**Background**
A builder of car body welding lines needs a cross transfer shuttle for its fixture pallets. Pallets run lengthwise on a main lane and must change to a parallel lane on either side. On one side a body is also loaded into the pallet's tooling and clamped. About twenty systems a year are planned, each with one tooled pallet. This is plant for daily production, in the middle price range: uptime counts for more than the lowest price.

**Goals**
- Carry 3,000 kg, pallet and body together, at each place.
- Move sideways and feed pallets lengthwise at up to 90 m/min.
- Put the next pallet in the main lane within 10 s of the last one being ready to leave sideways.
- Stand within 5 mm of the lane's line over the whole length at handover.
- Hold the pallet within ±0.5 mm on the shuttle while a body is clamped.
- Clamp 1.5 mm sheet with at least 1.5 kN at each of 26 points, in seven cross sections of the body, and keep it clamped if the air fails. Four pins locate the body, which comes in from above.

**Constraints**
- The side lanes lie 3,450 mm either side of the main lane. Pallets run 820 mm above the floor, on two tracks 720 mm apart, and may be 5,100 mm long.
- Floor space is 6 m along the lanes by 12 m across them. Installed mass without a body stays under 7,000 kg.
- Supplies are 400 V three-phase, 24 V DC and air at 6 bar.
- Weld spatter and grinding dust fall on everything; the duty is two shifts.
- The system runs inside the line's fence. A stop must take the power off all motion in two channels.
- The maker is a steelwork and machine shop. Its press brake takes 2.5 m, its bar comes in 6 m lengths, and twenty a year pays for no moulds or dies.

**Design reasoning**

### What the ten seconds ask for

A carriage should weigh about 1,400 kg (estimate), so 4,400 kg moves. A 4 kW gearmotor gives 3,800 W / 1.5 m/s = 2,530 N at top speed. Less about 650 N of rolling resistance, that is 0.43 m/s², and 3,450 mm takes 2 × √(3.45 / 0.43) = 5.7 s. Feeding a pallet one bed length, 5,250 mm, at 2,530 N / 3,000 kg = 0.84 m/s² takes 5.25 / 1.5 + 1.5 / 0.84 = 5.3 s, with the small resistance of steel rollers left out.

| Layout | Time to put the next pallet in the lane | Verdict |
|---|---|---|
| One carriage | out, unload, load, back: 5.7 + 5.3 + 5.3 + 5.7 = 22 s | too slow |
| One carriage with two beds | 8,800 kg on the same drive: 9.9 s of travel alone | too slow, or twice the drive |
| Two carriages on one track | both run at once: 5.7 s, about 8 s with drawing the floor pins and settling in place | chosen |

Each carriage has its own side lane and both reach the main lane. The rails are 10,100 mm long.

### Where the rails go under a 5 m bed

Six roller shafts stand 1,000 mm apart, at ±500, ±1,500 and ±2,500 mm. A centred pallet's running faces are 4,934 mm long, so it rests on the inner four, with 7.4 kN on each.

- Rails under the bed's ends, 5,000 mm apart, give 22 kN·m at mid-span.
- Rails 3,000 mm apart give 7.4 kN·m between them. I take these.

The price is a 1,000 mm overhang. With half a pallet on the outermost shaft, one rail takes 2,000 kg plus half the carriage, so a wheel sees 13 kN. The lighter second carriage, about 1,100 kg, lifts off its far rail once that shaft carries 1,650 kg. The lane's rollers must therefore be levelled to take their half. Against the half pallet's 1,500 kg that leaves only a tenth in hand, so in every lane two floor stands wait 3 mm under each bed end, 1,040 mm outside the rail. If the lane's rollers took nothing, the two would hold (3,000 × 1,000 − 1,100 × 1,500) / 1,040 = 1,300 kg, or 6.4 kN each. They stand on the same feet as the rails, which take a wheel's 13 kN. The first carriage would then put 17 kN on a wheel, standing still. Its chassis passes over the stands 240 mm lower than the second bed, so that bed has four feet of 38.1 mm square bar that reach down to them.

Each rail is a 101.6 × 76.2 mm tube with a 25.4 mm flat on top, on feet every 400 mm. The tube alone sees 13.2 kN × 400 / 4 over 64,600 mm³ = 20 MPa. Two M20 studs level each foot.

### Running straight without binding

The 200 × 100 mm polyurethane-tyred wheels have no flanges. Four cam followers grip the edges of one rail only, with 0.6 mm of play a side, so an error in gauge cannot jam the carriage. Scrapers run 3 mm above the rail ahead of the wheels, and the wheel bearings are sealed.

One gearmotor of ratio 11 sits on a plain shaft between the two driven wheels. Jaw couplings take up what the welded chassis is out of line. At 1.5 times rated torque, with one wheel taking all 412 N·m, the 34.9 mm shaft sees 49 MPa. Sharing it under a full load, the two driven wheels need a friction of about 0.2.

### Feeding the pallet

A second gearmotor of the same size drives the third roller shaft, and five toothed belts link the others. Six separate motors would mean six gearboxes, brakes and cables to look after. The pull of 2,530 N needs a friction of only 0.09 under a full pallet. With half a pallet on one shaft, each roller takes 7.4 kN about 60 mm from its bearing: 106 MPa in a 34.9 mm shaft of 42CrMo4. Locking rings hold rollers and pulleys, so no keyway weakens it.

Belts need slack to go on. The bearings of the five belt-driven shafts slide in slots, 22 mm inward for fitting and 4 mm outward for tension, and jack screws set them. The driven shaft sticks out through the bed's side and drops into an open notch.

The belt guards have notches 68 mm wide, in which the shafts drop in and slide, and through which a finger could reach the belts. So a notch plate comes down over each shaft once the belts are tight. It leaves 6 mm beside the shaft, or 10 mm at full take-up, and the nearest pulley runs 92 mm behind it.

The deck covers' inner edges span up to 1,740 mm between supports, where 4.76 mm plate would fold under a person. A flat bar of 38.1 × 12.7 mm is therefore welded on edge under each. With the 110 mm of plate beside the roller windows it has a section modulus of 5,800 mm³, so 1,500 N at mid-span gives 1,500 × 1,740 / 4 / 5,800 = 113 MPa. It sags 4.5 mm, and the roller shafts lie 5.8 mm below it.

### Two chassis for two jobs

The first carriage stands where bodies are loaded. It has a subframe with four bearers under the bed, a docking head for air and 24 V, and a code reader. The second only hands pallets over, so its bed stands directly over the rails on four stools, on a frame of two end beams and a spine.

### Locking to lane and pallet

Air cylinders of 63 mm bore push tapered 30 mm pins into hardened bushes: one pin to the floor and two to the pallet. The noses catch 6 mm aside. One pallet bush is round and the other slotted, so their spacing cannot jam the pins. The floor bush is slotted across the rails, where the cam followers already guide. Floor bushes stand only at the side lanes; in the main lane the brake holds the carriage where the code tape on the rail puts it.

### Holding the body

The pallet is a ladder of tubes with seven post frames. Bought toggle clamps stay locked without air. The small ones give 380 N·m / 0.185 m = 2.05 kN at the finger. At the sills, fixed arms would block a body coming from above, so six larger units swing whole frames clear, each carrying a further small clamp. That makes 14 + 6 + 6 = 26.

Each clamp sits on its blade by one round dowel hole and one slot that points at it. A replacement then fits without reaming. Shims set rests and fingers to gauge.

### Materials and making at twenty a year

| Pieces | Material | Process and what it asks |
|---|---|---|
| Rails, chassis, pallet, posts | S355 tube and flat | sawn, welded; closed tubes vented |
| Bed sides | S235, 6.35 mm | laser-cut, bent; three lengths, as two would exceed the brake |
| Cover bars, bed feet | S235 flat and square bar | sawn, welded on |
| Notch plates | S235, 6.35 mm | laser-cut, tapped |
| Wheel housings | S355 tube | sawn, both seats bored in line, their faces milled to size |
| Wheels | ductile iron | turned, ground for the tyre |
| Axles | 42CrMo4 | turned, ground in one holding |
| Roller shafts | 42CrMo4 | sawn from bright bar, ground centreless; plain |
| Rollers | C45 | turned in one chucking |
| Lock pins, bushes | 16MnCr5 | turned, case-hardened, ground |
| Clamp blades | S355 | laser-cut, reamed, slot milled |
| Cable trough | galvanised DX51D | laser-cut, bent |

Gearmotors, clamps, cylinders, bearings, couplings, belts and buffers are bought.

### Lines to moving carriages

A trough beside the track feeds one closed drag chain per carriage, 64 × 64 mm with a bend radius of 150 mm. That is about 11 diameters of the 14 mm motor cables. The tyres insulate, so each bed has its own earth wire.

### Assembly and service

1. Anchor and level the feet; lay and clip the rails; fit stops, locators, bed stands and trough.
2. Weld the chassis; bolt on the drive and wheel blocks.
3. Build the bed: locks, guards, shafts, belts, notch plates, roller drive, covers. Bolt it on and lift the carriage onto the rails.
4. Lower the pallet onto the rollers; bolt on the hold-downs. With the pallet on, set the bed stands 3 mm under the carriage, in the main lane under the lower of the two.

Wheel blocks unbolt as units. A belt passes over a shaft's end once the notch plate is off and the bearing is unbolted and pushed in. At the driven shaft the roller gearmotor must come off first.

### Check against the brief

| Target | Verdict |
|---|---|
| 3,000 kg | Met on the bed: the roller shafts see 106 MPa, against a fatigue strength of about 180 MPa under a pressed-on ring (handbook); if only the two middle shafts carried, the notched bed sides would see about 140 MPa, against a yield of 235 MPa. Open at handover until the lanes' rollers are levelled; where they stand low, the floor stands hold the bed end |
| 90 m/min | Geared for it, at 54 Hz travelling and 72 Hz feeding; a 3,450 mm run reaches it only on the motor's overload; to be tested |
| Next pallet in 10 s | About 8 s estimated, of which 5.7 s is travel; to be tested |
| 5 mm at handover | Met in the side lanes: follower play turns the bed by 1.2 / 1,360, or 2.4 mm at its far end, plus under 0.2 mm at the pin. To be tested in the main lane: without a pin the play makes 3.6 mm between tape reader and far end, which leaves 1.4 mm for stopping |
| ±0.5 mm on the shuttle | Met sideways and lengthwise: under 0.15 mm at each pin, about 0.3 mm at the pallet's ends. Only its weight keeps it down on the rollers, as the hold-downs leave 3 mm. Not shown in height: the rollers' run-out and the sag under a body have to be added up |
| 1.5 kN at 26 points, kept without air | Met at the 20 small clamps, with 2.05 kN. To be tested at the six sill rests: 1,000 N·m / 0.185 m = 5.4 kN, less what the swing frames' own buttons take |
| Lanes, 820 mm height, 720 mm tracks | Met |
| Pallet up to 5,100 mm | Met: 5,025 mm over its corner blocks |
| 6 × 12 m | Met: 5.3 × 10.4 m; with the end buffers pressed flat, the first carriage's motor reaches about 290 mm past the rail end |
| Under 7,000 kg | About 6,250 kg estimated; to be weighed |
| Two-channel stop | To be tested: the pallet's exhaust valve has two channels, but the cut-off for motors and other valves sits in a separate cabinet that is not part of this design. That cabinet must take the torque off all four motors, cut those valves' 24 V and vent their air, all in two channels |
| Four pins for the body | Drawn, two each on the front and rear frames; open until the buyer confirms one round hole and three slots in the body |
| Spatter, dust, two shifts | Not shown: scrapers, covers and seals are drawn, but the life of tyres, belts and code tape has to be worked out with their makers |
| 400 V, 24 V, 6 bar | Met: motors, controls and air circuit are laid out for these |
| Maker's shop | Met: longest fold 2,050 of 2,500 mm, longest bar 5,260 of 6,000 mm; no moulds or dies |
| Middle price | Not costed; bought units and shop hours have to be priced before release |

A weak spot that stays open:

- **Buffers.** They suit 0.25 m/s: ½ × 4,400 × 0.25² = 140 J, on two of 400 J. At top speed the energy is 5 kJ, so the safety controller must slow each carriage by the code tape on the rail. If that can't be proved, larger buffers are needed at the stops and between the carriages.

The cabinet's cut-off holds up the release of the model that follows until it has been proved on the shuttle.

design.py (build123d, millimetres) builds the pieces and their assembly, and ends with product, the parts list, where each made piece names the folder of its shop programs. Part 1 of 5:

FILE: design.py
"""Welding fixture shuttle: two roller-bed carriages on two floor rails, one with a tooled car body pallet.
X runs along a bed, Y along the rails."""
import math
from collections import defaultdict

from build123d import *


# Stock. A tube is (width, height, wall, corner radius).
THIN, SHEET, STRIP, PLATE, SLAB = 1.9, 3.04, 4.76, 6.35, 12.7
BEND_R = {THIN: 2, SHEET: 4, PLATE: 8}
RAIL_TUBE = (101.6, 76.2, 9.53, 11)
HOUSING_TUBE = (177.8, 279.4, 12.7, 25)
LONG_TUBE = (50.8, 127, 6.35, 8)
BEAM_TUBE = (63.5, 127, 9.53, 12)
BEARER_TUBE = (76.2, 101.6, 6.35, 8)
CROSS_TUBE = (76.2, 50.8, 6.35, 8)
RUNNER_TUBE = (76.2, 114.3, 12.7, 14)
POST_TUBE = (76.2, 76.2, 9.53, 11)
ARM_TUBE = (63.5, 63.5, 9.53, 11)
TIE_TUBE = (50.8, 50.8, 6.35, 8)
PIPE_TUBE = (38.1, 38.1, 4.76, 6)

# Metric fasteners
PITCH = {6: 1, 8: 1.25, 10: 1.5, 12: 1.75, 14: 2, 16: 2, 20: 2.5}
CORE = {6: 5, 8: 6.8, 10: 8.5, 12: 10.2, 16: 14}
CLEAR = {6: 6.6, 8: 9, 10: 11, 12: 13.5, 14: 15.5, 16: 18, 20: 22}
HEX = {8: (13, 5.3, 6.8), 12: (18, 7.5, 10.8), 14: (21, 8.8, 12.8), 20: (30, 12.5, 18)}  # ISO 4017, ISO 4032: flats, head, nut
CAP = {6: (10, 5), 8: (13, 6), 10: (16, 8), 12: (18, 10)}  # ISO 4762: head, key
WASHER, WIDE_WASHER = (10.5, 20, 2), (8.4, 23, 4)  # ISO 7089 M10, DIN 6340 M8
SLOT_WASHER = (15, 28, 2.5)  # ISO 7089 M14, 300 HV; it bridges a bearing's slot where no tension plate does
LEAD = 1  # lead-in chamfers
CORNER = 5  # corners of plates
VENT_D = 5  # in tubes that are welded shut
DOWEL_D, DOWEL_L, LONG_DOWEL_L, DOWEL_OUT = 10, 20, 30, 8  # ISO 2338 m6
DOWEL_TIGHT, DOWEL_FREE = 9.97, 10.03  # its reamed holes; a blade's foot and its tube are reamed through one jig
DOWEL_SLOT = (12, 10.05)  # a bought clamp's second dowel lies in a slot that points at the first; its width is milled to +-0.02

# Track
GAUGE, RAIL_L, RAIL_TOP = 3000, 10100, 250
RAIL_X = (-GAUGE / 2, GAUGE / 2)
RAIL_HALF = RAIL_L / 2 - PLATE  # a rail is two lengths, welded on site
RAIL_FOOT = (139.7, 9.525)  # the flat under the tube that the clips grip
RAIL_HEAD = (101.6, 25.4)  # a bright flat on the tube bears the tyres' whole width, and the guide rollers on its edges
RAIL_H = RAIL_HEAD[1] + RAIL_TUBE[1]
RAIL_SEAT = RAIL_TOP - RAIL_H - RAIL_FOOT[1]
TAPE, TAPE_Z, TAPE_GAP = (8000, 25, 0.5), 198, 30  # the code tape on the guiding rail's inner side, and its reading distance
FEET, FOOT_PITCH = 26, 400
SOLE, SOLE_HOLES = (630, 100), (580, 50)  # holes for M16 floor anchors
SLEEPER, SLEEPER_L = (76.2, 31.75, 4.76), 520
STUD_SPAN = 330
RAIL_PLATE = (410, 100)
CLIP_X, CLIP = 86, (50, 36, 20)
STOP_Y, STOP_BASE, STOP_PLATE, STOP_RIB = 4860, (100, 180), (100, 175), (140, 165, 20)
STOP_BOLTS = [(x, y) for x in (-28, 28) for y in (60, 160)]
BUFFER_D, BUFFER_L, BUFFER_Z, BUFFER_HOLES, BUFFER_PLATE = 80, 80, 110, 76, (96, 6)
BUFFER_PAD = 100  # for the buffers between the carriages
STATION_Y = 3450  # each carriage has its own station; both hand over to the line at y = 0
LOCK_X = -120
LOCATOR_PLATE, LOCATOR_HOLES = (260, 200), (210, 150)
PEDESTAL = (57.15, 76.2, 152)
BUSH, BUSH_LEAD, BUSH_SEAT = (30, 42.025, 12), 1.5, 41.97  # a lock pin's hardened bush, n6 outside
BUSH_SLOT, BUSH_FLAT = (34, 30.05), 19.5  # a slotted bush locates one way only; a set screw on its flat clocks it
PIN_RELIEF = (36, 50)  # behind a bush
CATCH_X, CATCH_Y, CATCH_L, CATCH_GAP = 2540, 489, 260, 3  # the floor stands under the beds' ends, from the lane's middle
BED_FOOT = (38.1, 160)  # the bare carriage's feet over them: side, and lap on the bed's web
SWITCH, FLAT_SWITCH_H = (40, 55), 25  # inductive switch: side, height; the floor switches are flat
SWITCH_FOOT, SWITCH_HOLES = (30, 70, 6), 56
SWITCH_BASE = (80, 22, 600)
NUT_STRIP = (40, 360)
SWITCH_SLOT, SWITCH_SLOT_Y = (36, 10), (-270, -220, -110, -60, 60, 110, 220, 270)
SWITCH_POST, SWITCH_POST_TOE, SWITCH_POST_TOP = (40, 180), 45, 88
SWITCH_POST_Y, SWITCH_POST_HOLES, SWITCH_TOE_HOLE, SWITCH_TOP_HOLE = 165, 22, 30, 50
SWITCH_BAR, SWITCH_BAR_SEAT = (40, 650), 280
SWITCH_STANDS = [(795, 2800, "post"), (1010, 2800, "post"), (1100, 2490, "bar"),
                 (790, -4175, "base"), (880, -4175, "post"), (1100, -3860, "bar")]

# Chassis
WHEELBASE, WHEEL_D = 1780, 200
AXLE_Z = RAIL_TOP + WHEEL_D / 2
CHASSIS_Z = 275
CHASSIS_MID, CHASSIS_TOP = CHASSIS_Z + LONG_TUBE[1] / 2, CHASSIS_Z + LONG_TUBE[1]
SUBFRAME_L, SUBFRAME_Y, SUBFRAME_TIE_X = 5260, 570, 2570
SUBFRAME_IN, SUBFRAME_OUT = SUBFRAME_Y - LONG_TUBE[0] / 2, SUBFRAME_Y + LONG_TUBE[0] / 2
BEARER_X, BEARER_L = (-2100, -800, 800, 2100), 1170
BED_PAD, BED_PAD_HOLES, BED_PAD_OUT = (180, 100), 140, 10
BEAM_END = WHEELBASE / 2 - HOUSING_TUBE[1] / 2 - SLAB
END_FLANGE = (140, 180)
FLANGE_BOLTS = [(x, z) for x in (-52, 52) for z in (35, 155)]  # from the chassis' underside
ACCESS_D = 16  # for the key to the lower bolts
GUIDE_PLATE, GUIDE_Y = (210, 70), 680
GUIDE_BOSS = (38.1, 12.7)
FOLLOWER = (52, 24, 20, 41)  # cam follower KR52: roller, its width, stud M20 x 1.5, its length
FOLLOWER_THREAD, FOLLOWER_SEAT, FOLLOWER_NUT = 17, 20.02, 10  # the rest of the stud is a plain shank, h7 in H7; its nut is ISO 8675
GUIDE_PLAY = 0.6  # a side
GUIDE_X = RAIL_HEAD[0] / 2 + FOLLOWER[0] / 2 + GUIDE_PLAY
LOCK_PLATE, LOCK_Z = (130, 220), 172
MOTOR_LUG_L, MOTOR_PLATE = 175, (330, 104)  # they carry the travel gearmotor's weight and torque
MOTOR_BOLTS = [(reach, z) for reach in (140, 200, 260) for z in (-36, 36)]  # from the axle
TRAVEL_DRIVE_X = 25
TAPE_HANGER_Y, TAPE_REACH = -150, RAIL_TUBE[0] / 2 + TAPE_GAP + SWITCH[1]

# Wheel block, about its axle
HOUSING_H = 235
HOUSING_DROP = AXLE_Z - CHASSIS_Z
HOUSING_WINDOW, HOUSING_WINDOW_Z = (46, 64, 10), 104
LID_HOLES = (90, 24)
SEAT_D, SEAT_PLAY = 90, 0.04
SPOT_FACE = (133, 1.5)  # milled to size, since the tube's own width strays by more than the bearings' end float
SEAT_X = HOUSING_TUBE[0] / 2 - SPOT_FACE[1]
CARTRIDGE, CARTRIDGE_SPIGOT, CARTRIDGE_HOLES = (130, 13), 25, 78
CARTRIDGE_RELIEF, CARTRIDGE_EYE = (62, 9), 44
BEARING, BEARING_RING, BEARING_RACE, END_FLOAT = (35, 72, 28), 48, (62, 20), 0.2  # sealed spherical roller bearing BS2-2207-2RS
BEARING_SEAT = 72.02  # H7: the load stands still on the outer ring, so the cartridge slides over it
BEARING_X = SEAT_X - CARTRIDGE_SPIGOT
RIM_D, RIM_W, RIM_SHOULDER, TYRE_GRIP = 160, 100, 168, 0.09  # the rim is ground; the tyre stops on the shoulder
HUB_D, HUB_W, HUB_BORE = 70, 110, 40
JOURNAL_D, WHEEL_SEAT_D, COLLAR_D = 35.02, 40.05, 47  # m5 and s6
AXLE_END, STUB_END, CENTRE_DEPTH = 97, 170, 5
KEY, KEY_SEAT, KEY_DEPTH, KEY_ROOM = (90, 12, 8), 11.96, 5, 3.3  # DIN 6885 A 12 x 8 x 90 in a slot P9
SCRAPER, SCRAPER_GAP, SCRAPER_HOLES, SCRAPER_Z = (100, 60), 3, 70, 20
SINK_D = 13.44  # ISO 10642 M6

# Shafts. They are plain, with no hole or keyway: each hub slides on, and taper rings that screws draw together then make its press fit
TAPER_GRIP = 0.05  # the interference of the tightened rings
BORE, SHAFT_D, SHAFT_LEAD = 34.925, 34.88, 0.4  # 1 3/8 inch
LOCKING_RING, LOCKING_SCREWS, LOCKING_RECESS = (60, 20), 12, 27  # keyless locking assembly 1 3/8 inch x 60 with screws M6
COUPLING, COUPLING_GAP, SPIDER, JAWS = (95, 50), 26, (38, 52, 20), 4  # jaw coupling size 42: a hub; the spider's bore, ring and width
COUPLING_X = GAUGE / 2 - STUB_END - COUPLING_GAP / 2

# Gearmotor: the output is the Z axis, the motor lies along -X
GEAR_CASE = [(95, -60), (95, 55), (55, 95), (-90, 95), (-140, 60), (-140, -130), (30, -130)]
GEAR_W, GEAR_FACE, GEAR_BOSS, GEAR_HOLES = 180, 110, 100, 72
GEAR_HUB, GEAR_NECK, GEAR_END = 60, 96, 122
SHRINK_DISC, SHRINK_SCREWS = (44, 80, 24), 7
MOTOR_DROP, MOTOR_D, MOTOR_FRONT, MOTOR_BACK = 30, 210, 200, 490
ROTOR_D, ROTOR_SHAFT = 104, 30
BRAKE_D, BRAKE_L, LEVER_L, SHORT_LEVER_L, LEVER_ANGLE = 160, 70, 270, 180, 30
ENCODER_D, ENCODER_L = 80, 20
COWL_W, COWL_L, HOOD_W, HOOD_L = 212, 135, 180, 140
MOTOR_BOX, MOTOR_BOX_AT, MOTOR_GLANDS = (150, 110, 70), (410, 135), (410, 450)
GLAND = (24, 14)
RATIO, DRIVE_NM, DRIVE_WATTS = 11, 275, 3800  # at the output, from 4 kW at 1450 rpm
TORQUE_ARM, TORQUE_HOLES = 275, (200, 250)
ROLLER_DRIVE_Y = 565
SPACER_D = 25.4

# Bed
BED_L, BED_W, BED_H, BED_FLANGE = 5250, 930, 290, 45
BED_Z = CHASSIS_TOP + BEARER_TUBE[1] + SLAB
DECK_Z = BED_Z + BED_H
WEB_Y = BED_W / 2 - BED_FLANGE
FLANGE_HOLE_Y = 450
BEAM_SEAM = 680  # a side is three lengths, butt-welded and ground flush
SIDE_SLOT, SIDE_SLOT_X, SIDE_SLOT_Z = (90, 14), (-1800, 0, 1800), 580
SIDE_HOLE_X, SIDE_HOLE_Z = (2350, 2400), 665
SLOT_COVER = (250, 50)
END_COVER, END_COVER_Z = (380, 130, 20), 660
END_FLANGE_W = 38
END_X = BED_L / 2 - END_FLANGE_W
END_BOLTS, END_BOLTS_AT, CLEAT = (60, 80), (340, 630), (130, 120)
CROSS_X, CROSS_Z = (-2000, -850, 850, 2000), 535
COVER_SEAM, COVER_GAP, COVER_EDGE = 850, 2, 462
WIDE_COVER, NARROW_COVER = 85, 195  # their inner edges, from the bed's middle
COVER_POST_W, COVER_POST_HOLES, COVER_INSET = 56, 34, 20
COVER_SCREW_X = (-2560, -1730, -900, -600, 0, 600, 900, 1730, 2560)
COVER_END_SCREW = BED_L / 2 - 14
COVER_BAR, COVER_BAR_AT, COVER_BAR_X = (1690, SLAB, 38.1), 4, 1710  # on edge under a cover's inner edge; it clears the roller shafts
ROLLER_X, ROLLER_Z, ROLLER_D = [1000 * (k - 2.5) for k in range(6)], 745, 150
DRIVEN, BELTS = 2, range(len(ROLLER_X) - 1)
JACKED_X = ROLLER_X[:DRIVEN] + ROLLER_X[DRIVEN + 1:]
TRACK_Y, ROLLER_WINDOW = 360, (132, 110)
LOCK_WINDOW, LOCK_WINDOW_AT = (150, 76), (1230, 365)
ROLLER_Y, ROLLER_FLANGE, ROLLER_L = 308, (170, 11), 60  # the pallet has 3 of play a side
UNIT = (161, 90, 15, 34)  # flange bearing UCFL207-22: length, width, flange, boss
UNIT_BOLTS, UNIT_RING, UNIT_MOUTH = 130, (46.1, 1.5, 44.4), (68, 5)
SLACK, TAKE_UP = 22, 4  # a shaft slides toward the bed's middle to take its belt over the flanges, and is jacked outward to tighten it
JACK_LUG, JACK_OUT, JACK_GAP, JACK_SCREW = (22, 36), 9, SLACK + 2, 50
GRUB, GRUB_Z, GRUB_ANGLES = (8, 8), 37.4, (-60, 60)
TEETH, BELT_PITCH, BELT_W, BELT_LAND, BELT_BACK = 40, 8, 36, 0.686, 1.55  # 8M
TOOTH = (5, 2.6, 3.2)  # root, tip, depth; straight flanks
PULLEY_R = TEETH * BELT_PITCH / (2 * math.pi)
PULLEY_Y, PULLEY_FACE, PULLEY_FLANGE = (-303, -255), 39, (110, 2)
GUARD, GUARD_Z, GUARD_END, GUARD_NOTCH = (194, 120), 683, 2570, 42  # beside and under the belts
NOTCH_PLATE, NOTCH_PLATE_LOW, NOTCH_PLATE_SLOT, NOTCH_PLATE_HOLES = (132, 88), 30, 46, 112  # its slot leaves room for the take-up
BRACKET, BRACKET_Z, BRACKET_STEP = (130, 330, 55), 620, 110  # width, height, offset
BRACKET_HOLES, BRACKET_LOW, BRACKET_HIGH = 80, 40, 290
DOCK_STAND_H, DOCK_BOLTS = 380, [(x, z) for x in (-40, 40) for z in (40, 130)]
READER_X, DOCK_X = -2050, -985
HANGER, HANGER_HOLES, HANGER_Y = (50.8, 25.4), 30, 350
FLAG, FLAG_TONGUE, FLAG_X, FLAG_OUT, FLAG_HOLES = (-75, 135, 190), (170, 50), 1005, 70, 100  # its two ends and its width
FLAG_BLOCK = (130, 25.4, 31.75)  # the flag passes 5 and 11 over switches that are sure to 16; the chassis stays over 40 away
SWITCH_ANGLE, ANGLE_SEAT, ANGLE_HOLES = (72, 66, 48), 45, (34, 33)  # width, shelf, leg; its holes' span and drop
PALLET_SWITCH_Z, HOME_X = 755, CROSS_X[::3]  # the pallet's switches look up, 10 under its running face
HOLD_DOWN, HOLD_DOWN_X, HOLD_DOWN_HOLES, HOLD_DOWN_Y = (100, 57.15, 38.1), (-1500, 1500), 60, 448
HOLD_DOWN_NOSE, HOLD_DOWN_GAP = 21, 3
BRIDGE, BRIDGE_Y, BRIDGE_HOLES = (250, 32), -240, (11, 22)  # the bed's cables are tied to it
DEVICE_Z, DEVICE_HOLES, EARTH_X = 640, 90, 600
VALVES_X, MODULE_X, TERMINALS_X = -130, 90, 310
VALVES, MODULE, TERMINALS = (150, 70, 60), (230, 60, 30), (160, 100, 80)
SOCKET = (14, 10)  # M12 sockets and push-in fittings

# Lock: its pin leaves the guide along +Z
STROKE, LOCK_PIN_D, LOCK_NOSE, LOCK_STUD = 50, 29.93, (21, 22), 14  # the nose catches 6 aside, and draws the pallet over with 3 kN
STUD_NECK, TOMMY = (7.6, 2.5), (6, 12)  # the relief of a stud M10; the cross hole by which the pin is screwed in
GUIDE, GUIDE_BACK, GUIDE_THREAD = (76.2, 90), 60, 18
GUIDE_BOLTS = [(x, z) for x in (-20, 20) for z in (-40, -75)]
GUIDE_SINK = (14, 12)
CYLINDER_BORE, CYLINDER, CYLINDER_HOLES, CYLINDER_ROD, CYLINDER_PORT = 63, (75.5, 99), 56.5, (16, 8), 8.2  # ISO 21287
PALLET_LOCK_X, PALLET_LOCK_Z = (-1190, 1270), 805
LOCK_Y = -(SUBFRAME_OUT + SLAB + GUIDE_BACK)

# Trough and drag chains
# A closed chain of the heavy series, which carries itself over 3 m; the motor cables bend at 11 diameters in it
CHAIN, CHAIN_WALL, CHAIN_R, CHAIN_RUNS = 64, 10, 150, (2710, 200)  # side, wall, bend, lower and upper run
CHAIN_END, CHAIN_Y, CHAIN_HOLES = (112, 50, 68, 12), 750, 92  # its end bracket: width, length, height, flange
CHAIN_PLATE = (60, 45)  # the width of its arms, and the gusset between them
TROUGH, TROUGH_X, TROUGH_Y, TROUGHS = (130, 80, 2050), 2120, -3410, 4
TROUGH_Z = 63
CHAIN_TOP = TROUGH_Z + THIN + CHAIN_END[2] + 2 * CHAIN_R
TROUGH_HOLE_X, TROUGH_END_HOLE = 53, 30
SUPPORT_W, SUPPORT_TOP, SUPPORT_TOE, SUPPORT_EDGE = (130, 60), 88, 55, 15
FEED_BOX, FEED_Y, CABLE_GAP_Y = (112, 200, 76), 350, 3200
FEED_WINDOW, FEED_INLET = (54, 150), (43, 140, 12)  # for the plugs under it; its modular socket for the cabinet's lines

# Earth lug: a bare ring terminal for 6 mm2 and M6
EARTH_HOLE = 6.4  # hole in the palm
EARTH_B = 10  # palm width
EARTH_T = 1.7  # palm thickness
EARTH_L = 23  # length overall
EARTH_TUBE = 5.5  # tube diameter
EARTH_INNER = 3.8  # tube bore
EARTH_BARREL = 8  # tube length for the crimp

# Pallet
PALLET_L = 4900
PALLET_Z = ROLLER_Z + ROLLER_D / 2
WEAR_STRIP = (95.25, 12.7)  # it stands out beside the runner, under the hold-downs
STRIP_L, STRIP_Y = 4700, TRACK_Y + (WEAR_STRIP[0] - RUNNER_TUBE[0]) / 2
NOSE_L, NOSE_TAPER, NOSE_RAMP = 160, (150, 15), (43, 4)  # it steers a pallet in from 18 aside and 3 low; the ramp's length and angle
PALLET_TOP = PALLET_Z + WEAR_STRIP[1] + RUNNER_TUBE[1]
INSIDE = 2 * TRACK_Y - RUNNER_TUBE[0]
LOCK_HOLE = 42.069  # 1 21/32 inch; both bushes are bonded in on one gauge
PALLET_FLAG, PALLET_FLAG_Y, HOME_WINDOW = (200, 120), -84, 4  # both flags cover their switches only within this of home
RUNG_X, END_RUNG_X = (-920, -660, -220, 650, 1090, 1630), (-1870, -1430, 2070)
END_TIE_X, KEEL_Y = 2425, -125
CORNER_BLOCK, CORNER_LEAD, CORNER_HOLES, CORNER_SINK = (74, 110, 50), 14, 50, (22, 24)
STEP_PLATE, STEP_X = (190, 110), 2000
LUG, LUG_SLOT, LUG_X = (130, 110), (50, 80), (-1540, -370)
HOIST_BOSS, HOIST_X = (50.8, 12.7), (-1750, -250, 1800)
HOIST_THREAD = 12  # through boss and runner wall, for the whole shank of a swivel hoist ring M12 of 1 t
TRAY, TRAY_X, TRAY_Y = (930, 400), (-995, 215), 90
HOOD, HOOD_AT, HOOD_LIP, HOOD_WINDOW, HOOD_SLOT = (630, 280, 195), (10, -35), 24, (540, 70), (270, 14)
HOOD_HOLES = (560, 308)
ISLAND, ISLAND_AT = (400, 160, 90), (10, -60)
JUNCTION, JUNCTION_X, JUNCTION_Y = (410, 170, 90), (-1650, -440, 870, 1850), -205
COUPLER, COUPLER_AT = (150, 260, 70), (-235, 60)
TANK, TANK_AT = (200, 250), (315, 95)
EXHAUST, EXHAUST_AT, SILENCER = (110, 90, 130), (0, 0), (40, 60)
DOCK_BOX, DOCK_BOX_Y = (230, 100, 220), 360
DOCK_HEAD, DOCK_STROKE, DOCK_SPARE, DOCK_Z = (120, 170, 45), 15, 5, 1020  # it meets the pallet with stroke to spare
EAR = (30, 40, 8)  # the fixing lugs of bought boxes

# Post frames: name: (x, top of the posts, middle of the tie, middle of the outriggers)
FRAMES = {"front": (-1870, 1560, 1360, 1520), "toe board": (-555, 1380, 1270, 1340), "sill 1": (-10, 1480, 1235, 1400),
          "sill 2": (330, 1480, 1210, 1400), "sill 3": (900, 1480, 1210, 1400), "heel board": (1240, 1250, 1150, 1200),
          "rear": (2190, 1590, 1350, 1350)}
POST_Z = PALLET_TOP + 2 * SLAB
POST_OUT = TRACK_Y + POST_TUBE[1] / 2
POST_FOOT, POST_BOLTS, POST_DOWEL = (176, 120), (136, 80), (68, 20)
POST_RIB = (34, 200, 14)
OUTRIGGER_L = 200
LEG_Y, LEG_TOP, LEG_L = 660, 1440, (255, 530)
LEG_GAP = LEG_Y - TRACK_Y - POST_TUBE[1]
BRACE_Z, BRACE_ANGLE = 1190, 35
STAND_H, STAND_Y, STAND_PLATE, STAND_X = 230, 555, (250, 84), (60, 170)
BUTTON, BUTTON_STUD, BUTTON_FLATS = (40, 25), 15, 32
BUTTON_SHIM, PIN_SHIM = SHEET, STRIP  # nominal: each is chosen or ground when the pallet is set to gauge
PIN_SEAT, PIN_SEAT_SCREWS, PIN_SEAT_DOWELS, PIN_FLOAT = (50, 156), 88, 128, 13  # wide holes let a seat shift 2.5 each way before it is dowelled
BODY_PIN, BODY_PIN_NOSE = (25, 80), (8, 25)  # all four are round: the car body has one hole and three slots for them
PIN_SHANK, PIN_SEAT_D, SET_SCREW = (15.96, 12), 16, (6, 16)

# Toggle clamps, about the arm's shaft (X); the closed arm points to -Y
CLAMP_HEAD = [(-25, 61), (45, 61), (80, 25), (80, -12), (87, -22), (87, -36.5), (80, -36.5), (80, -91.5), (87, -91.5),
              (87, -128.5), (-20, -128.5), (-20, -91.5), (-13, -91.5), (-13, -36.5), (-25, -36.5)]
CLAMP_SCREWS, CLAMP_DOWELS = [(65, -55), (10, -100)], [(10, -55), (65, -100)]  # wide face, 55 x 45
CLAMP_AXIS = 35
SMALL = dict(k=1, width=54, barrel=(41.7, 78.7, 158), shaft=104, square=22, fork=86, arm=(19.05, 28, 210), holes=(170, 200), screw=10,
             drive=dict(rated=25, peak=380, speed=135, brake=False))
LARGE = dict(k=1.6, width=76.2, barrel=(90, 130, 300), shaft=140, square=30, fork=104, arm=(30, 40, 230), holes=(150, 205), screw=12,
             drive=dict(rated=230, peak=1000, speed=60, brake=True))
ROD_BRAKE_L = 70  # between a swing unit's head and its cylinder
REST_Y, REST_TOP = -185, -40  # the top of the rest's button
REST, REST_MIDDLE, REST_DROP = (38.1, 90, 44.45), -166, 30  # the block under the button, and the drop to its screws and dowels
PANEL, GRIP = 1.5, 0.4  # the sheet that lies between finger and rest, and how much less the closed clamp leaves for it
FINGER, SHIM = (19.05, 50, 22.225), 2.66  # the shim sets the grip
BLADE_DROP, TALL_DROP = 315, 440
BLADE_SCREWS, BLADE_DOWELS = 22, 66  # their spans, in one row
LOW_CLAMP, LOW_DROP = (480, 1540), 170
INNER_CLAMP_Y = 467
OUTER_CLAMP_Y = INNER_CLAMP_Y + BLADE_DOWELS
SWING = (815, 1510)
SWING_DROP, SWING_SCREWS = 150, (36, 80)  # a dowel stands between each pair of screws
SWING_OUT, CHEEK_Z = 145, (122, 235)
SILL_TOP = SWING_OUT - PANEL + GRIP
# Swing frames as they stand open: x from their clamp, height over its shaft
SWING_FRAMES = {
    "sill 1": [(-105, -170), (-45, -170), (45, 60), (45, 280), (95, 290), (95, 375), (-25, 385), (-25, 245), (-135, 290), (-150, 545),
               (-280, 600), (-280, 530), (-220, 470), (-215, 150)],
    "sill 2": [(-55, -20), (75, -20), (115, 120), (115, 215), (200, 205), (200, 165), (270, 165), (270, 260), (115, 265), (115, 450),
               (250, 470), (350, 465), (350, 520), (240, 535), (60, 505), (60, 385), (-45, 400), (-75, 620), (120, 630), (120, 685),
               (-20, 700), (-140, 670), (-125, 550), (-270, 550), (-270, 490), (-115, 495), (-90, 250)],
    "sill 3": [(-10, -150), (70, -150), (150, 110), (150, 220), (205, 300), (430, 295), (450, 340), (415, 430), (260, 535), (160, 520),
               (150, 335), (90, 240), (-15, 250), (-60, 535), (135, 535), (135, 620), (70, 640), (65, 730), (25, 730), (15, 640),
               (-40, 595), (-75, 595), (-115, 745), (-35, 750), (-35, 800), (-175, 800), (-175, 735), (-120, 540), (-70, 120)]}
SWING_EYE = [(215, 385), (355, 385), (255, 470), (215, 470)]
SWING_PADS = {"sill 1": [(-195, 520), (50, 335)], "sill 2": [(85, 660), (315, 495)], "sill 3": [(90, 580), (390, 340)]}
RIDERS = {"sill 1": (-80, 400), "sill 2": (0, 530), "sill 3": (35, 380)}  # the shaft of the clamp that rides on each swing frame
RIDER_OUT, RIDER_OPENS = 205, 45  # its opening angle is set short of the frame's prongs
RIDER_FOOT, RIDER_FOOT_AT, RIDER_BOLTS = (60, 140), (48, -330), [(57, -290), (57, -370)]
MANIFOLD, MANIFOLD_PORT, RIDER_PORT, MANIFOLD_STEP = (76, 120, 60), 52, 30, 20


def aim(point, way, x_dir=None):
    """A place whose Z axis points that way."""
    return Location(Plane(origin=point, x_dir=x_dir, z_dir=way))


UP, DOWN, RIGHT, LEFT, BACK, FRONT = (0, 0, 1), (0, 0, -1), (1, 0, 0), (-1, 0, 0), (0, 1, 0), (0, -1, 0)
ON, UNDER = (Align.CENTER, Align.CENTER, Align.MIN), (Align.CENTER, Align.CENTER, Align.MAX)
STANDING = (Align.CENTER, Align.MIN)


def facing(point, way):
    """A plate on edge: its Y axis up, its thickness that way."""
    return aim(point, way, Vector(UP).cross(Vector(way)))


def pair(span, middle=0):
    return middle - span / 2, middle + span / 2


def grid(span_x, span_y, middle=(0, 0)):
    return [(x, y) for x in pair(span_x, middle[0]) for y in pair(span_y, middle[1])]


def tube(section, plane=Plane.XY):
    """The section of a hollow bar."""
    width, height, wall, radius = section
    with BuildSketch(plane) as ring:
        RectangleRounded(width, height, radius)
        RectangleRounded(width - 2 * wall, height - 2 * wall, radius - wall, mode=Mode.SUBTRACT)
    return ring.sketch


def outline(corners, radius=0, plane=Plane.XY):
    """A polygon, anticlockwise, with rounded corners."""
    turn = sum(a[0] * b[1] - a[1] * b[0] for a, b in zip(corners, [*corners[1:], corners[0]]))
    with BuildSketch(plane) as shape:
        Polygon(*(corners if turn > 0 else corners[::-1]), align=None)
        if radius:
            fillet(shape.vertices(), radius)
    return shape.sketch


def folded(line, thickness):
    """The section, in YZ, of a sheet with square bends along its middle line."""
    points = [Vector(*p) for p in line]
    ways = [(b - a).normalized() for a, b in zip(points, points[1:])]
    sides = [Vector(-w.Y, w.X) * thickness / 2 for w in ways]
    shifts = [sides[0], *(a + b for a, b in zip(sides, sides[1:])), sides[-1]]
    with BuildSketch(Plane.YZ) as section:
        Polygon(*[p - s for p, s in zip(points, shifts)], *[p + s for p, s in zip(points, shifts)][::-1], align=None)
        for k in range(1, len(points) - 1):
            inward = shifts[k] * ways[k - 1].cross(ways[k]).Z
            fillet(section.vertices().sort_by_distance(points[k] + inward)[0], BEND_R[thickness])
            fillet(section.vertices().sort_by_distance(points[k] - inward)[0], BEND_R[thickness] + thickness)
    return section.sketch


def turned(profile):
    """The half section of a round piece, from (diameter, z) corners."""
    return outline([(d / 2, z) for d, z in profile], plane=Plane.XZ)


def bored(diameter, z0, z1):
    """The corners of a through bore with a lead-in at each end, from z1 back to z0."""
    return [(diameter + 2 * LEAD, z1), (diameter, z1 - LEAD), (diameter, z0 + LEAD), (diameter + 2 * LEAD, z0)]


def tapped(size, depth):
    """Blind threads at the current locations, drilled three pitches deeper."""
    Cylinder(size / 2, depth, align=UNDER, mode=Mode.SUBTRACT)
    Cylinder(CORE[size] / 2, depth + 3 * PITCH[size], align=UNDER, mode=Mode.SUBTRACT)


# Track

def make_sole():
    with BuildPart() as sole:
        with BuildSketch():
            RectangleRounded(*SOLE, CORNER)
        extrude(amount=PLATE)
        with GridLocations(*SOLE_HOLES, 2, 2):
            Hole(CLEAR[16] / 2)
    return sole.part


def make_sleeper():
    """A channel along X, with its back on z = 0; it is laid back up."""
    width, height, wall = SLEEPER
    with BuildPart() as sleeper:
        with BuildSketch(Plane.YZ):
            Rectangle(width, height, align=STANDING)
            with Locations((0, wall)):
                Rectangle(width - 2 * wall, height, align=STANDING, mode=Mode.SUBTRACT)
        extrude(amount=SLEEPER_L / 2, both=True)
        with GridLocations(STUD_SPAN, 0, 2, 1):
            Hole(CLEAR[20] / 2)
    return sleeper.part


def make_rail_plate():
    with BuildPart() as plate:
        with BuildSketch():
            RectangleRounded(*RAIL_PLATE, CORNER)
        extrude(amount=SLAB)
        with GridLocations(STUD_SPAN, 0, 2, 1):
            Hole(CLEAR[20] / 2)
        with GridLocations(2 * CLIP_X, 0, 2, 1):
            Hole(12 / 2)
    return plate.part


def make_rail():
    """From the joint toward +Y, with its top on z = 0. It is vented through a bolt hole of the head."""
    with BuildPart() as rail:
        extrude(tube(RAIL_TUBE, Plane.XZ.shift_origin((0, 0, -RAIL_TUBE[1] / 2))), amount=-RAIL_HALF)
        with Locations((0, STOP_Y)), Locations(STOP_BOLTS[0]):
            Hole(VENT_D / 2, RAIL_TUBE[2])
    return rail.part


def make_rail_head():
    with BuildPart() as head:
        with BuildSketch(Plane.XZ):
            Rectangle(*RAIL_HEAD, align=STANDING)
        extrude(amount=-RAIL_HALF)
        with Locations((0, STOP_Y, RAIL_HEAD[1])), Locations(*STOP_BOLTS):
            Hole(12 / 2, RAIL_HEAD[1])
    return head.part


def make_rail_foot():
    with BuildPart() as foot:
        with BuildSketch(Plane.XZ):
            Rectangle(*RAIL_FOOT, align=STANDING)
        extrude(amount=-RAIL_HALF)
    return foot.part


def cap(section, thickness=PLATE):
    """The plate that closes a tube."""
    with BuildPart() as plate:
        with BuildSketch():
            RectangleRounded(section[0], section[1], section[3])
        extrude(amount=thickness)
    return plate.part


def make_rail_cap():
    return cap((RAIL_TUBE[0], RAIL_H, RAIL_TUBE[2], CORNER))


def make_stop_base():
    with BuildPart() as base:
        with BuildSketch():
            Rectangle(*STOP_BASE, align=STANDING)
        extrude(amount=SLAB)
        with Locations(*STOP_BOLTS):
            Hole(CLEAR[12] / 2)
    return base.part


def make_stop_plate():
    with BuildPart() as plate:
        with BuildSketch() as face:
            Rectangle(*STOP_PLATE, align=STANDING)
            fillet(face.vertices().group_by(Axis.Y)[-1], CORNER)
        extrude(amount=SLAB)
        with Locations(*grid(BUFFER_HOLES, BUFFER_HOLES, (0, BUFFER_Z))):
            Hole(8 / 2)
    return plate.part


def make_buffer_pad():
    with BuildPart() as pad:
        with BuildSketch():
            RectangleRounded(BUFFER_PAD, BUFFER_PAD, CORNER)
        extrude(amount=SLAB)
        with GridLocations(BUFFER_HOLES, BUFFER_HOLES, 2, 2):
            Hole(8 / 2)
    return pad.part


def rib(length, height, land):
    with BuildPart() as plate:
        with BuildSketch():
            Polygon((0, 0), (length, 0), (length, land), (land, height), (0, height), align=None)
        extrude(amount=SLAB)
    return plate.part


def make_stop_rib():
    return rib(*STOP_RIB)


def make_locator_plate():
    with BuildPart() as plate:
        with BuildSketch():
            RectangleRounded(*LOCATOR_PLATE, CORNER)
        extrude(amount=SLAB)
        with GridLocations(*LOCATOR_HOLES, 2, 2):
            Hole(CLEAR[16] / 2)
    return plate.part


def make_catch_tube():
    """The head of a floor stand, open at both ends."""
    return member(LONG_TUBE, CATCH_L, Plane.YZ, vented=False)


def make_pedestal():
    """Its top is z = 0."""
    with BuildPart() as pedestal:
        with BuildSketch():
            Rectangle(*PEDESTAL[:2])
        extrude(amount=-PEDESTAL[2])
        CounterSinkHole(BUSH_SEAT / 2, BUSH_SEAT / 2 + LEAD, BUSH[2], 90)
        Hole(PIN_RELIEF[0] / 2, PIN_RELIEF[1])
        with Locations(aim((0, PEDESTAL[1] / 2, -BUSH[2] / 2), BACK)):
            Hole(SET_SCREW[0] / 2, PEDESTAL[1] / 2)
    return pedestal.part


BUSH_OUTSIDE = [(BUSH[1] - 2 * LEAD, 0), (BUSH[1], LEAD), (BUSH[1], BUSH[2])]
BUSH_INSIDE = [(BUSH[0] + 2 * BUSH_LEAD, BUSH[2]), (BUSH[0], BUSH[2] - BUSH_LEAD), (BUSH[0], 0)]


def make_lock_bush():
    """The pin comes in at its top."""
    with BuildPart() as bush:
        revolve(turned(BUSH_OUTSIDE + BUSH_INSIDE), Axis.Z)
    return bush.part


def make_slotted_bush():
    with BuildPart() as bush:
        revolve(turned([(0, 0), *BUSH_OUTSIDE, (0, BUSH[2])]), Axis.Z)
        with BuildSketch():
            SlotOverall(*BUSH_SLOT)
            with Locations((0, BUSH_FLAT)):
                Rectangle(BUSH[1], BUSH[1], align=STANDING)
        extrude(amount=BUSH[2], mode=Mode.SUBTRACT)
        chamfer(bush.faces().sort_by(Axis.Z)[-1].inner_wires()[0].edges(), BUSH_LEAD)
    return bush.part


SWITCH_BASE_LINE = [(s * (SWITCH_BASE[0] - SHEET) / 2, z) for s, z in
                    ((-1, 0), (-1, SWITCH_BASE[1] - SHEET / 2), (1, SWITCH_BASE[1] - SHEET / 2), (1, 0))]


def make_switch_base():
    with BuildPart() as base:
        extrude(folded(SWITCH_BASE_LINE, SHEET), amount=SWITCH_BASE[2] / 2, both=True)
        with BuildSketch(Plane.XY.offset(SWITCH_BASE[1])):
            with Locations(*[(x, y) for x in SWITCH_SLOT_Y for y in pair(SWITCH_SLOT[0])]):
                SlotOverall(*SWITCH_SLOT)
        extrude(amount=-SHEET, mode=Mode.SUBTRACT)
        with GridLocations(SWITCH_POST_Y, SWITCH_POST_HOLES, 3, 2):
            Hole(CLEAR[6] / 2)
    return base.part


def make_nut_strip():
    with BuildPart() as strip:
        with BuildSketch():
            RectangleRounded(*NUT_STRIP, CORNER)
        extrude(amount=PLATE)
        with GridLocations(SWITCH_POST_HOLES, SWITCH_POST_Y, 2, 3):
            Hole(6 / 2)
    return strip.part


def z_line(toe, height, top):
    return [(-toe, PLATE / 2), (0, PLATE / 2), (0, height - PLATE / 2), (top, height - PLATE / 2)]


SWITCH_POST_LINE = z_line(SWITCH_POST_TOE, SWITCH_POST[1], SWITCH_POST_TOP)


def make_switch_post():
    with BuildPart() as post:
        extrude(folded(SWITCH_POST_LINE, PLATE), amount=SWITCH_POST[0] / 2, both=True)
        with Locations(*[(x, -SWITCH_TOE_HOLE) for x in pair(SWITCH_POST_HOLES)]):
            Hole(CLEAR[6] / 2)
        with Locations(*[(0, y) for y in pair(SWITCH_HOLES, SWITCH_TOP_HOLE)]):
            Hole(6 / 2)
    return post.part


def make_switch_bar():
    with BuildPart() as bar:
        with BuildSketch():
            RectangleRounded(*SWITCH_BAR, CORNER)
        extrude(amount=PLATE)
        with GridLocations(0, 2 * SWITCH_POST_Y, 1, 2), GridLocations(0, SWITCH_HOLES, 1, 2):
            Hole(CLEAR[6] / 2)
        with GridLocations(0, 2 * SWITCH_BAR_SEAT, 1, 2), GridLocations(0, SWITCH_HOLES, 1, 2):
            Hole(6 / 2)
    return bar.part


TROUGH_LINE = [(s * (TROUGH[0] - THIN) / 2, z) for s, z in ((-1, TROUGH[1]), (-1, THIN / 2), (1, THIN / 2), (1, TROUGH[1]))]
TROUGH_HOLES = (TROUGH_END_HOLE, TROUGH[2] / 3, 2 * TROUGH[2] / 3, TROUGH[2] - TROUGH_END_HOLE)
CHAIN_ANCHORS = {hand: CHAIN_Y + hand * (STATION_Y + CHAIN_RUNS[1] - CHAIN_RUNS[0]) for hand in (-1, 1)}


def make_trough():
    with BuildPart() as trough:
        extrude(folded(TROUGH_LINE, THIN), amount=TROUGH[2])
        with Locations(*[(x, -TROUGH_HOLE_X) for x in TROUGH_HOLES]):
            Hole(CLEAR[6] / 2)
        with Locations(*[((y - TROUGH_Y) % TROUGH[2], 0) for y in CHAIN_ANCHORS.values()]), GridLocations(0, CHAIN_HOLES, 1, 2):
            Hole(CLEAR[6] / 2)
    return trough.part


def make_feed_trough():
    with BuildPart() as trough:
        add(make_trough())
        with BuildSketch():
            with Locations(((FEED_Y - TROUGH_Y) % TROUGH[2], 0)):
                RectangleRounded(*FEED_WINDOW[::-1], CORNER)
                with GridLocations(0, CHAIN_HOLES, 1, 2):
                    Circle(CLEAR[6] / 2)
        extrude(amount=THIN, mode=Mode.SUBTRACT)
    return trough.part


SUPPORT_LINE = z_line(SUPPORT_TOE, TROUGH_Z, SUPPORT_TOP)


def trough_support(width, holes):
    with BuildPart() as support:
        extrude(folded(SUPPORT_LINE, PLATE), amount=width / 2, both=True)
        with Locations(*[(x, SUPPORT_TOP - SUPPORT_EDGE) for x in holes]):
            Hole(6 / 2)
        with Locations(*[(x, SUPPORT_EDGE - SUPPORT_TOE) for x in holes]):
            Hole(CLEAR[8] / 2)
    return support.part


def make_joint_support():
    with BuildPart() as support:
        add(trough_support(SUPPORT_W[0], pair(2 * TROUGH_END_HOLE)))
        with Locations(aim((0, 0, TROUGH_Z / 2), BACK)):  # for an earth lug
            Hole(6 / 2)
    return support.part


def make_trough_support():
    return trough_support(SUPPORT_W[1], [0])


# Chassis

def member(section, length, plane, vented=True):
    """A plain length of tube about its middle, along the plane's normal."""
    with BuildPart() as bar:
        extrude(tube(section, plane), amount=length / 2, both=True)
        if vented:
            with Locations(aim(-plane.y_dir * section[1] / 2, -plane.y_dir)):
                Hole(VENT_D / 2, section[2])
    return bar.part


def make_long_tube():
    with BuildPart() as bar:
        extrude(tube(LONG_TUBE, Plane.YZ), amount=SUBFRAME_L / 2, both=True)
        with Locations(*[aim((rail + x, 0, FLANGE_BOLTS[0][1] - LONG_TUBE[1] / 2), BACK) for rail in RAIL_X for x, _ in FLANGE_BOLTS[::2]]):
            Hole(ACCESS_D / 2)
    return bar.part


def make_long_tube_cap():
    return cap(LONG_TUBE)


def make_inner_beam():
    return member(BEAM_TUBE, 2 * SUBFRAME_IN, Plane.XZ)


def make_beam_stub():
    return member(BEAM_TUBE, BEAM_END - SUBFRAME_OUT, Plane.XZ)


def make_subframe_tie():
    return member(TIE_TUBE, 2 * SUBFRAME_IN, Plane.XZ)


def make_bearer():
    return member(BEARER_TUBE, BEARER_L, Plane.XZ)


def make_bearer_cap():
    return cap(BEARER_TUBE)


def make_end_beam():  # links the bare carriage's wheel blocks
    return member(BEAM_TUBE, 2 * BEAM_END, Plane.XZ)


def make_spine():
    return member(BEAM_TUBE, GAUGE - BEAM_TUBE[0], Plane.YZ)


SPINE_ARM_L = SUBFRAME_OUT - PLATE - BEAM_TUBE[0] / 2


def make_spine_arm():
    return member(LONG_TUBE, SPINE_ARM_L, Plane.XZ)


def make_flag_arm():  # it holds the bare carriage's flag where the subframe holds the other
    return member(PIPE_TUBE, SPINE_ARM_L, Plane.XZ, vented=False)


def make_flag_block():
    with BuildPart() as block:
        with BuildSketch():
            Rectangle(*FLAG_BLOCK[:2])
        extrude(amount=FLAG_BLOCK[2])
        with Locations(*[aim((x, 0, 0), DOWN) for x in pair(FLAG_HOLES)]):
            tapped(6, 12)
    return block.part


TAPE_HANGER_LINE = [(BEAM_TUBE[3] - BEAM_TUBE[0] / 2, -PLATE / 2), (TAPE_REACH + PLATE / 2, -PLATE / 2),
                    (TAPE_REACH + PLATE / 2, TAPE_Z - CHASSIS_Z - SWITCH[0] / 2)]


def make_tape_hanger():
    """It holds the read head beside the code tape."""
    with BuildPart() as hanger:
        extrude(folded(TAPE_HANGER_LINE, PLATE), amount=SWITCH_ANGLE[0] / 2, both=True)
        with Locations(*[aim((x, TAPE_REACH, TAPE_Z - CHASSIS_Z), FRONT) for x in pair(SWITCH_HOLES)]):
            Hole(6 / 2)
    return hanger.part


def make_stool():
    return member(ARM_TUBE, BEARER_TUBE[1], Plane.XY)


def make_bed_pad():
    with BuildPart() as pad:
        with BuildSketch():
            with Locations((0, BED_PAD_OUT)):
                RectangleRounded(*BED_PAD, CORNER)
        extrude(amount=SLAB)
        with GridLocations(BED_PAD_HOLES, 0, 2, 1):
            Hole(10 / 2)
    return pad.part


def make_end_flange():
    with BuildPart() as flange:
        with BuildSketch():
            RectangleRounded(*END_FLANGE, CORNER, align=STANDING)
        extrude(amount=SLAB)
        with Locations(*FLANGE_BOLTS):
            Hole(CLEAR[12] / 2)
    return flange.part


def make_guide_plate():
    with BuildPart() as plate:
        with BuildSketch():
            RectangleRounded(*GUIDE_PLATE, 3 * CORNER)
        extrude(amount=SLAB)
        with GridLocations(2 * GUIDE_X, 0, 2, 1):
            Hole(FOLLOWER_SEAT / 2)
    return plate.part


def round_boss(size, hole):
    with BuildPart() as boss:
        with BuildSketch():
            Circle(size[0] / 2)
        extrude(amount=size[1])
        Hole(hole / 2)
    return boss.part


def make_guide_boss():
    return round_boss(GUIDE_BOSS, FOLLOWER_SEAT)


def make_lock_plate():
    with BuildPart() as plate:
        with BuildSketch():
            RectangleRounded(*LOCK_PLATE, CORNER, align=STANDING)
        extrude(amount=SLAB)
        with Locations(*[(x, -z) for x, z in GUIDE_BOLTS]):
            Hole(CLEAR[10] / 2)
    return plate.part


def make_motor_lug():
    with BuildPart() as lug:
        with BuildSketch() as face:
            Rectangle(MOTOR_LUG_L, LONG_TUBE[1], align=(Align.MIN, Align.CENTER))
            fillet(face.vertices().group_by(Axis.X)[-1], CORNER)
        extrude(amount=SLAB)
        with Locations(*[(WHEELBASE / 2 - SUBFRAME_OUT - reach, AXLE_Z - CHASSIS_MID + z) for reach, z in MOTOR_BOLTS]):
            Hole(CLEAR[12] / 2)
    return lug.part


def flange_holes():
    """For a gearbox's output and the four screws round it."""
    Hole(GEAR_HUB / 2 + 2)
    with GridLocations(GEAR_HOLES, GEAR_HOLES, 2, 2):
        Hole(CLEAR[10] / 2)


def make_motor_plate():
    with BuildPart() as plate:
        with BuildSketch():
            with Locations((-GEAR_BOSS / 2, 0)):
                RectangleRounded(*MOTOR_PLATE, CORNER, align=(Align.MIN, Align.CENTER))
        extrude(amount=SLAB)
        flange_holes()
        with Locations(*MOTOR_BOLTS):
            Hole(12 / 2)
    return plate.part


def make_torque_arm():
    half = GEAR_BOSS / 2
    with BuildPart() as arm:
        extrude(outline([(-half, -half), (half, -half), (TORQUE_ARM, -half / 2), (TORQUE_ARM, half / 2), (half, half), (-half, half)], CORNER), amount=SLAB)
        flange_holes()
        with Locations(*[(reach, 0) for reach in TORQUE_HOLES]):
            Hole(12 / 2)
    return arm.part


SPACER_L = ROLLER_DRIVE_Y - GEAR_FACE - SLAB - WEB_Y - PLATE


def spacer(length):
    with BuildPart() as sleeve:
        with BuildSketch():
            Circle(SPACER_D / 2)
        extrude(amount=length)
        Hole(CLEAR[12] / 2)
    return sleeve.part


def make_torque_spacer():
    return spacer(SPACER_L)


# Wheel block

def make_wheel_housing():
    """About the axle (X); its -Y wall is bolted to the chassis."""
    width, length, wall, _ = HOUSING_TUBE
    with BuildPart() as housing:
        extrude(tube(HOUSING_TUBE, Plane.XY.offset(-HOUSING_DROP)), amount=HOUSING_H)
        with BuildSketch(Plane.YZ):
            with Locations((0, HOUSING_WINDOW_Z)):
                RectangleRounded(*HOUSING_WINDOW)
        extrude(amount=width, both=True, mode=Mode.SUBTRACT)
        with Locations(aim((SEAT_X, 0, 0), RIGHT), aim((-SEAT_X, 0, 0), LEFT)):
            Cylinder(SPOT_FACE[0] / 2, SPOT_FACE[1], align=ON, mode=Mode.SUBTRACT)
            CounterSinkHole(SEAT_D / 2, SEAT_D / 2 + LEAD, wall, 90)
            with GridLocations(CARTRIDGE_HOLES, CARTRIDGE_HOLES, 2, 2):
                Hole(10 / 2, wall)
        with Locations(*[aim((x, -length / 2, z - HOUSING_DROP), FRONT) for x, z in FLANGE_BOLTS]):
            Hole(12 / 2, wall)
        with Locations(*[aim((x, length / 2, SCRAPER_Z - HOUSING_DROP), BACK) for x in pair(SCRAPER_HOLES)]):
            CounterSinkHole(CLEAR[6] / 2, SINK_D / 2, wall, 90)
    return housing.part


def make_housing_lid():
    return cap(HOUSING_TUBE)


def make_pierced_lid():
    with BuildPart() as lid:
        add(cap(HOUSING_TUBE))
        with GridLocations(*LID_HOLES, 2, 2):
            Hole(CLEAR[8] / 2)
    return lid.part


WHEEL_RIM = RIM_D + TYRE_GRIP
WHEEL_SIDE = [(HUB_D, HUB_W / 2), (HUB_D + HUB_W - RIM_W, RIM_W / 2), (WHEEL_RIM - 2 * LEAD, RIM_W / 2), (WHEEL_RIM, RIM_W / 2 - 3 * LEAD)]
WHEEL_BACK = [(RIM_SHOULDER - 2 * LEAD, -HUB_W / 2), (RIM_SHOULDER, LEAD - HUB_W / 2), (RIM_SHOULDER, -RIM_W / 2), (WHEEL_RIM, -RIM_W / 2)]

def make_wheel():
    with BuildPart() as wheel:
        revolve(turned(WHEEL_BACK + WHEEL_SIDE[::-1] + bored(HUB_BORE, -HUB_W / 2, HUB_W / 2)), Axis.Z)
        with BuildSketch():
            Rectangle(HUB_BORE / 2 + KEY_ROOM, KEY[1], align=(Align.MIN, Align.CENTER))
        extrude(amount=HUB_W, both=True, mode=Mode.SUBTRACT)
    return wheel.part


# An axle's two halves, each from its end to the collar
AXLE_SEAT = [(JOURNAL_D - 2 * LEAD, -AXLE_END), (JOURNAL_D, 2 * LEAD - AXLE_END), (JOURNAL_D, -BEARING_X), (WHEEL_SEAT_D - 2 * LEAD, -BEARING_X),
             (WHEEL_SEAT_D, LEAD - BEARING_X), (WHEEL_SEAT_D, HUB_W / 2), (COLLAR_D, HUB_W / 2), (COLLAR_D, BEARING_X)]
IDLE_END = [(JOURNAL_D - 2 * LEAD, AXLE_END), (JOURNAL_D, AXLE_END - 2 * LEAD), (JOURNAL_D, BEARING_X)]
DRIVEN_END = [(SHAFT_D - 2 * LEAD, STUB_END), (SHAFT_D, STUB_END - LEAD), (SHAFT_D, AXLE_END), *IDLE_END[1:]]


def axle(end):
    with BuildPart() as shaft:
        revolve(turned([(0, -AXLE_END), *AXLE_SEAT, *end[::-1], (0, end[0][1])]), Axis.Z)
        with Locations(aim((0, 0, -AXLE_END), DOWN), Pos(0, 0, end[0][1])):  # centres of 60 degrees, for grinding
            Cone(0, CENTRE_DEPTH * math.tan(math.radians(30)), CENTRE_DEPTH, align=UNDER, mode=Mode.SUBTRACT)
        with BuildSketch(Plane.YZ.offset(HUB_BORE / 2 - KEY_DEPTH)):
            SlotOverall(KEY[0], KEY_SEAT, rotation=90)
        extrude(amount=KEY[2], mode=Mode.SUBTRACT)
    return shaft.part


def make_idle_axle():
    return axle(IDLE_END)


def make_driven_axle():
    return axle(DRIVEN_END)


AXLE_SPACER = (HUB_BORE + 0.2, COLLAR_D, BEARING_X - HUB_W / 2)


def make_axle_spacer():
    with BuildPart() as sleeve:
        with BuildSketch():
            Circle(AXLE_SPACER[1] / 2)
        extrude(amount=AXLE_SPACER[2])
        Hole(AXLE_SPACER[0] / 2)
        chamfer(sleeve.edges().filter_by(GeomType.CIRCLE), LEAD / 2)
    return sleeve.part


SHOULDER_Z = BEARING[2] + END_FLOAT - CARTRIDGE_SPIGOT
CARTRIDGE_OUTSIDE = [(SEAT_D - SEAT_PLAY - 2 * LEAD, -CARTRIDGE_SPIGOT), (SEAT_D - SEAT_PLAY, LEAD - CARTRIDGE_SPIGOT), (SEAT_D - SEAT_PLAY, 0),
                     (CARTRIDGE[0], 0), (CARTRIDGE[0], CARTRIDGE[1] - LEAD), (CARTRIDGE[0] - 2 * LEAD, CARTRIDGE[1])]
CARTRIDGE_INSIDE = [(BEARING_SEAT + 2 * LEAD, -CARTRIDGE_SPIGOT), (BEARING_SEAT, LEAD - CARTRIDGE_SPIGOT), (BEARING_SEAT, SHOULDER_Z),
                    (CARTRIDGE_RELIEF[0], SHOULDER_Z), CARTRIDGE_RELIEF, (CARTRIDGE_EYE, CARTRIDGE_RELIEF[1]), (CARTRIDGE_EYE, CARTRIDGE[1])]


def make_bearing_cartridge():
    with BuildPart() as cartridge:
        revolve(turned(CARTRIDGE_OUTSIDE + CARTRIDGE_INSIDE[::-1]), Axis.Z)
        with GridLocations(CARTRIDGE_HOLES, CARTRIDGE_HOLES, 2, 2):
            Hole(CLEAR[10] / 2)
    return cartridge.part


def make_scraper():
    with BuildPart() as scraper:
        with BuildSketch():
            RectangleRounded(*SCRAPER, CORNER, align=STANDING)
        extrude(amount=PLATE)
        with Locations(*[(x, CHASSIS_Z + SCRAPER_Z - RAIL_TOP - SCRAPER_GAP) for x in pair(SCRAPER_HOLES)]):
            Hole(6 / 2)
    return scraper.part


def plain_shaft(start, end):
    with BuildPart() as shaft:
        with BuildSketch(Plane.XY.offset(start)):
            Circle(SHAFT_D / 2)
        extrude(amount=end - start)
        chamfer(shaft.edges().filter_by(GeomType.CIRCLE), SHAFT_LEAD)
    return shaft.part


def make_connecting_shaft():
    return plain_shaft(*pair(2 * COUPLING_X - COUPLING_GAP))


# Bed

SHAFT_END = WEB_Y - 8  # a belt passes here once the bearing is unbolted and pushed in


def make_roller_shaft():  # in the bare bed too
    return plain_shaft(-SHAFT_END, SHAFT_END)


def make_drive_shaft():
    return plain_shaft(-ROLLER_DRIVE_Y - GEAR_END, SHAFT_END)


TREAD_Z = ROLLER_FLANGE[1]
ROLLER_BACK = [(ROLLER_FLANGE[0] - 2 * LEAD, 0), (ROLLER_FLANGE[0], LEAD)]
ROLLER_FACE = [(ROLLER_D - 2 * LEAD, ROLLER_L), (ROLLER_D, ROLLER_L - LEAD), (ROLLER_D, TREAD_Z), (ROLLER_FLANGE[0] - 4 * LEAD, TREAD_Z), (ROLLER_FLANGE[0], TREAD_Z - 2 * LEAD)]
ROLLER_BORE = [*bored(LOCKING_RING[0], 0, ROLLER_L)[:2], (LOCKING_RING[0], ROLLER_L - LOCKING_RECESS), *bored(BORE, 0, ROLLER_L - LOCKING_RECESS)]


def make_roller():
    """Its flange guides the inner edge of the pallet's wear strip."""
    with BuildPart() as roller:
        revolve(turned(ROLLER_BACK + ROLLER_FACE[::-1] + ROLLER_BORE), Axis.Z)
    return roller.part


def slide_middle(shaft):
    """The middle of the way that a roller shaft can slide."""
    return shaft - math.copysign(SLACK - TAKE_UP, shaft) / 2


def channel_line(flange):
    return [(flange, PLATE / 2), (PLATE / 2, PLATE / 2), (PLATE / 2, BED_H - PLATE / 2), (flange, BED_H - PLATE / 2)]


SIDE_LINE, END_LINE = channel_line(BED_FLANGE), channel_line(END_FLANGE_W)


def side_beam(start, end, holes, notch=None):
    """A length of the bed's side, flanges toward +Y. holes: (x, height over the floor, diameter) in its web."""
    def within(places):
        return [x for x in places if start < x < end]

    with BuildPart() as beam:
        extrude(Pos(start, 0, 0) * folded(SIDE_LINE, PLATE), amount=end - start)
        with BuildSketch(Plane.XZ.shift_origin((0, 0, -BED_Z))):
            with Locations(*[(x, ROLLER_Z) for shaft in within(ROLLER_X) if shaft != notch for x in pair(UNIT_BOLTS, slide_middle(shaft))]):
                SlotCenterToCenter(SLACK + TAKE_UP, CLEAR[14])
            with Locations(*[(x, SIDE_SLOT_Z) for x in within(SIDE_SLOT_X)]):
                SlotOverall(*SIDE_SLOT)
            for x, z, diameter in holes:
                with Locations((x, z)):
                    Circle(diameter / 2)
        extrude(amount=-PLATE, mode=Mode.SUBTRACT)
        if notch:  # the drive shaft drops in here, and doesn't slide
            with BuildSketch(Plane.XZ):
                with Locations((notch, ROLLER_Z - BED_Z + BED_H / 2)):
                    SlotCenterToCenter(BED_H, GEAR_HUB, rotation=90)
                with Locations(*[(x, ROLLER_Z - BED_Z) for x in pair(UNIT_BOLTS, notch)]):
                    Circle(CLEAR[14] / 2)
            extrude(amount=-BED_FLANGE, mode=Mode.SUBTRACT)
        with Locations(*[(x, FLANGE_HOLE_Y - WEB_Y, BED_H) for x in within(COVER_SCREW_X)]):
            Hole(6 / 2, PLATE)
        for hook in within(HOLD_DOWN_X):
            with Locations(*[(x, HOLD_DOWN_Y - WEB_Y, BED_H) for x in pair(HOLD_DOWN_HOLES, hook)]):
                Hole(CLEAR[12] / 2, PLATE)
        for pad in within(BEARER_X + RAIL_X):
            with Locations(*[(x, FLANGE_HOLE_Y - WEB_Y, PLATE) for x in pair(BED_PAD_HOLES, pad)]):
                Hole(CLEAR[10] / 2, PLATE)
    return beam.part


def end_holes(hand, lock):
    return [(lock + x, PALLET_LOCK_Z + z, CLEAR[10]) for x, z in GUIDE_BOLTS] + [(hand * x, SIDE_HOLE_Z, CLEAR[12]) for x in SIDE_HOLE_X]


def make_left_side():
    return side_beam(-BED_L / 2, -BEAM_SEAM, end_holes(-1, PALLET_LOCK_X[0]) + [(DOCK_X + x, BRACKET_Z + z, CLEAR[12]) for x, z in DOCK_BOLTS])


def make_right_side():
    return side_beam(BEAM_SEAM, BED_L / 2, end_holes(1, PALLET_LOCK_X[1]) + [(x, BRACKET_Z + BRACKET_LOW, 6) for x in pair(BRACKET_HOLES, -READER_X)])


def make_idle_side():
    return side_beam(-BEAM_SEAM, BEAM_SEAM, [], ROLLER_X[DRIVEN])
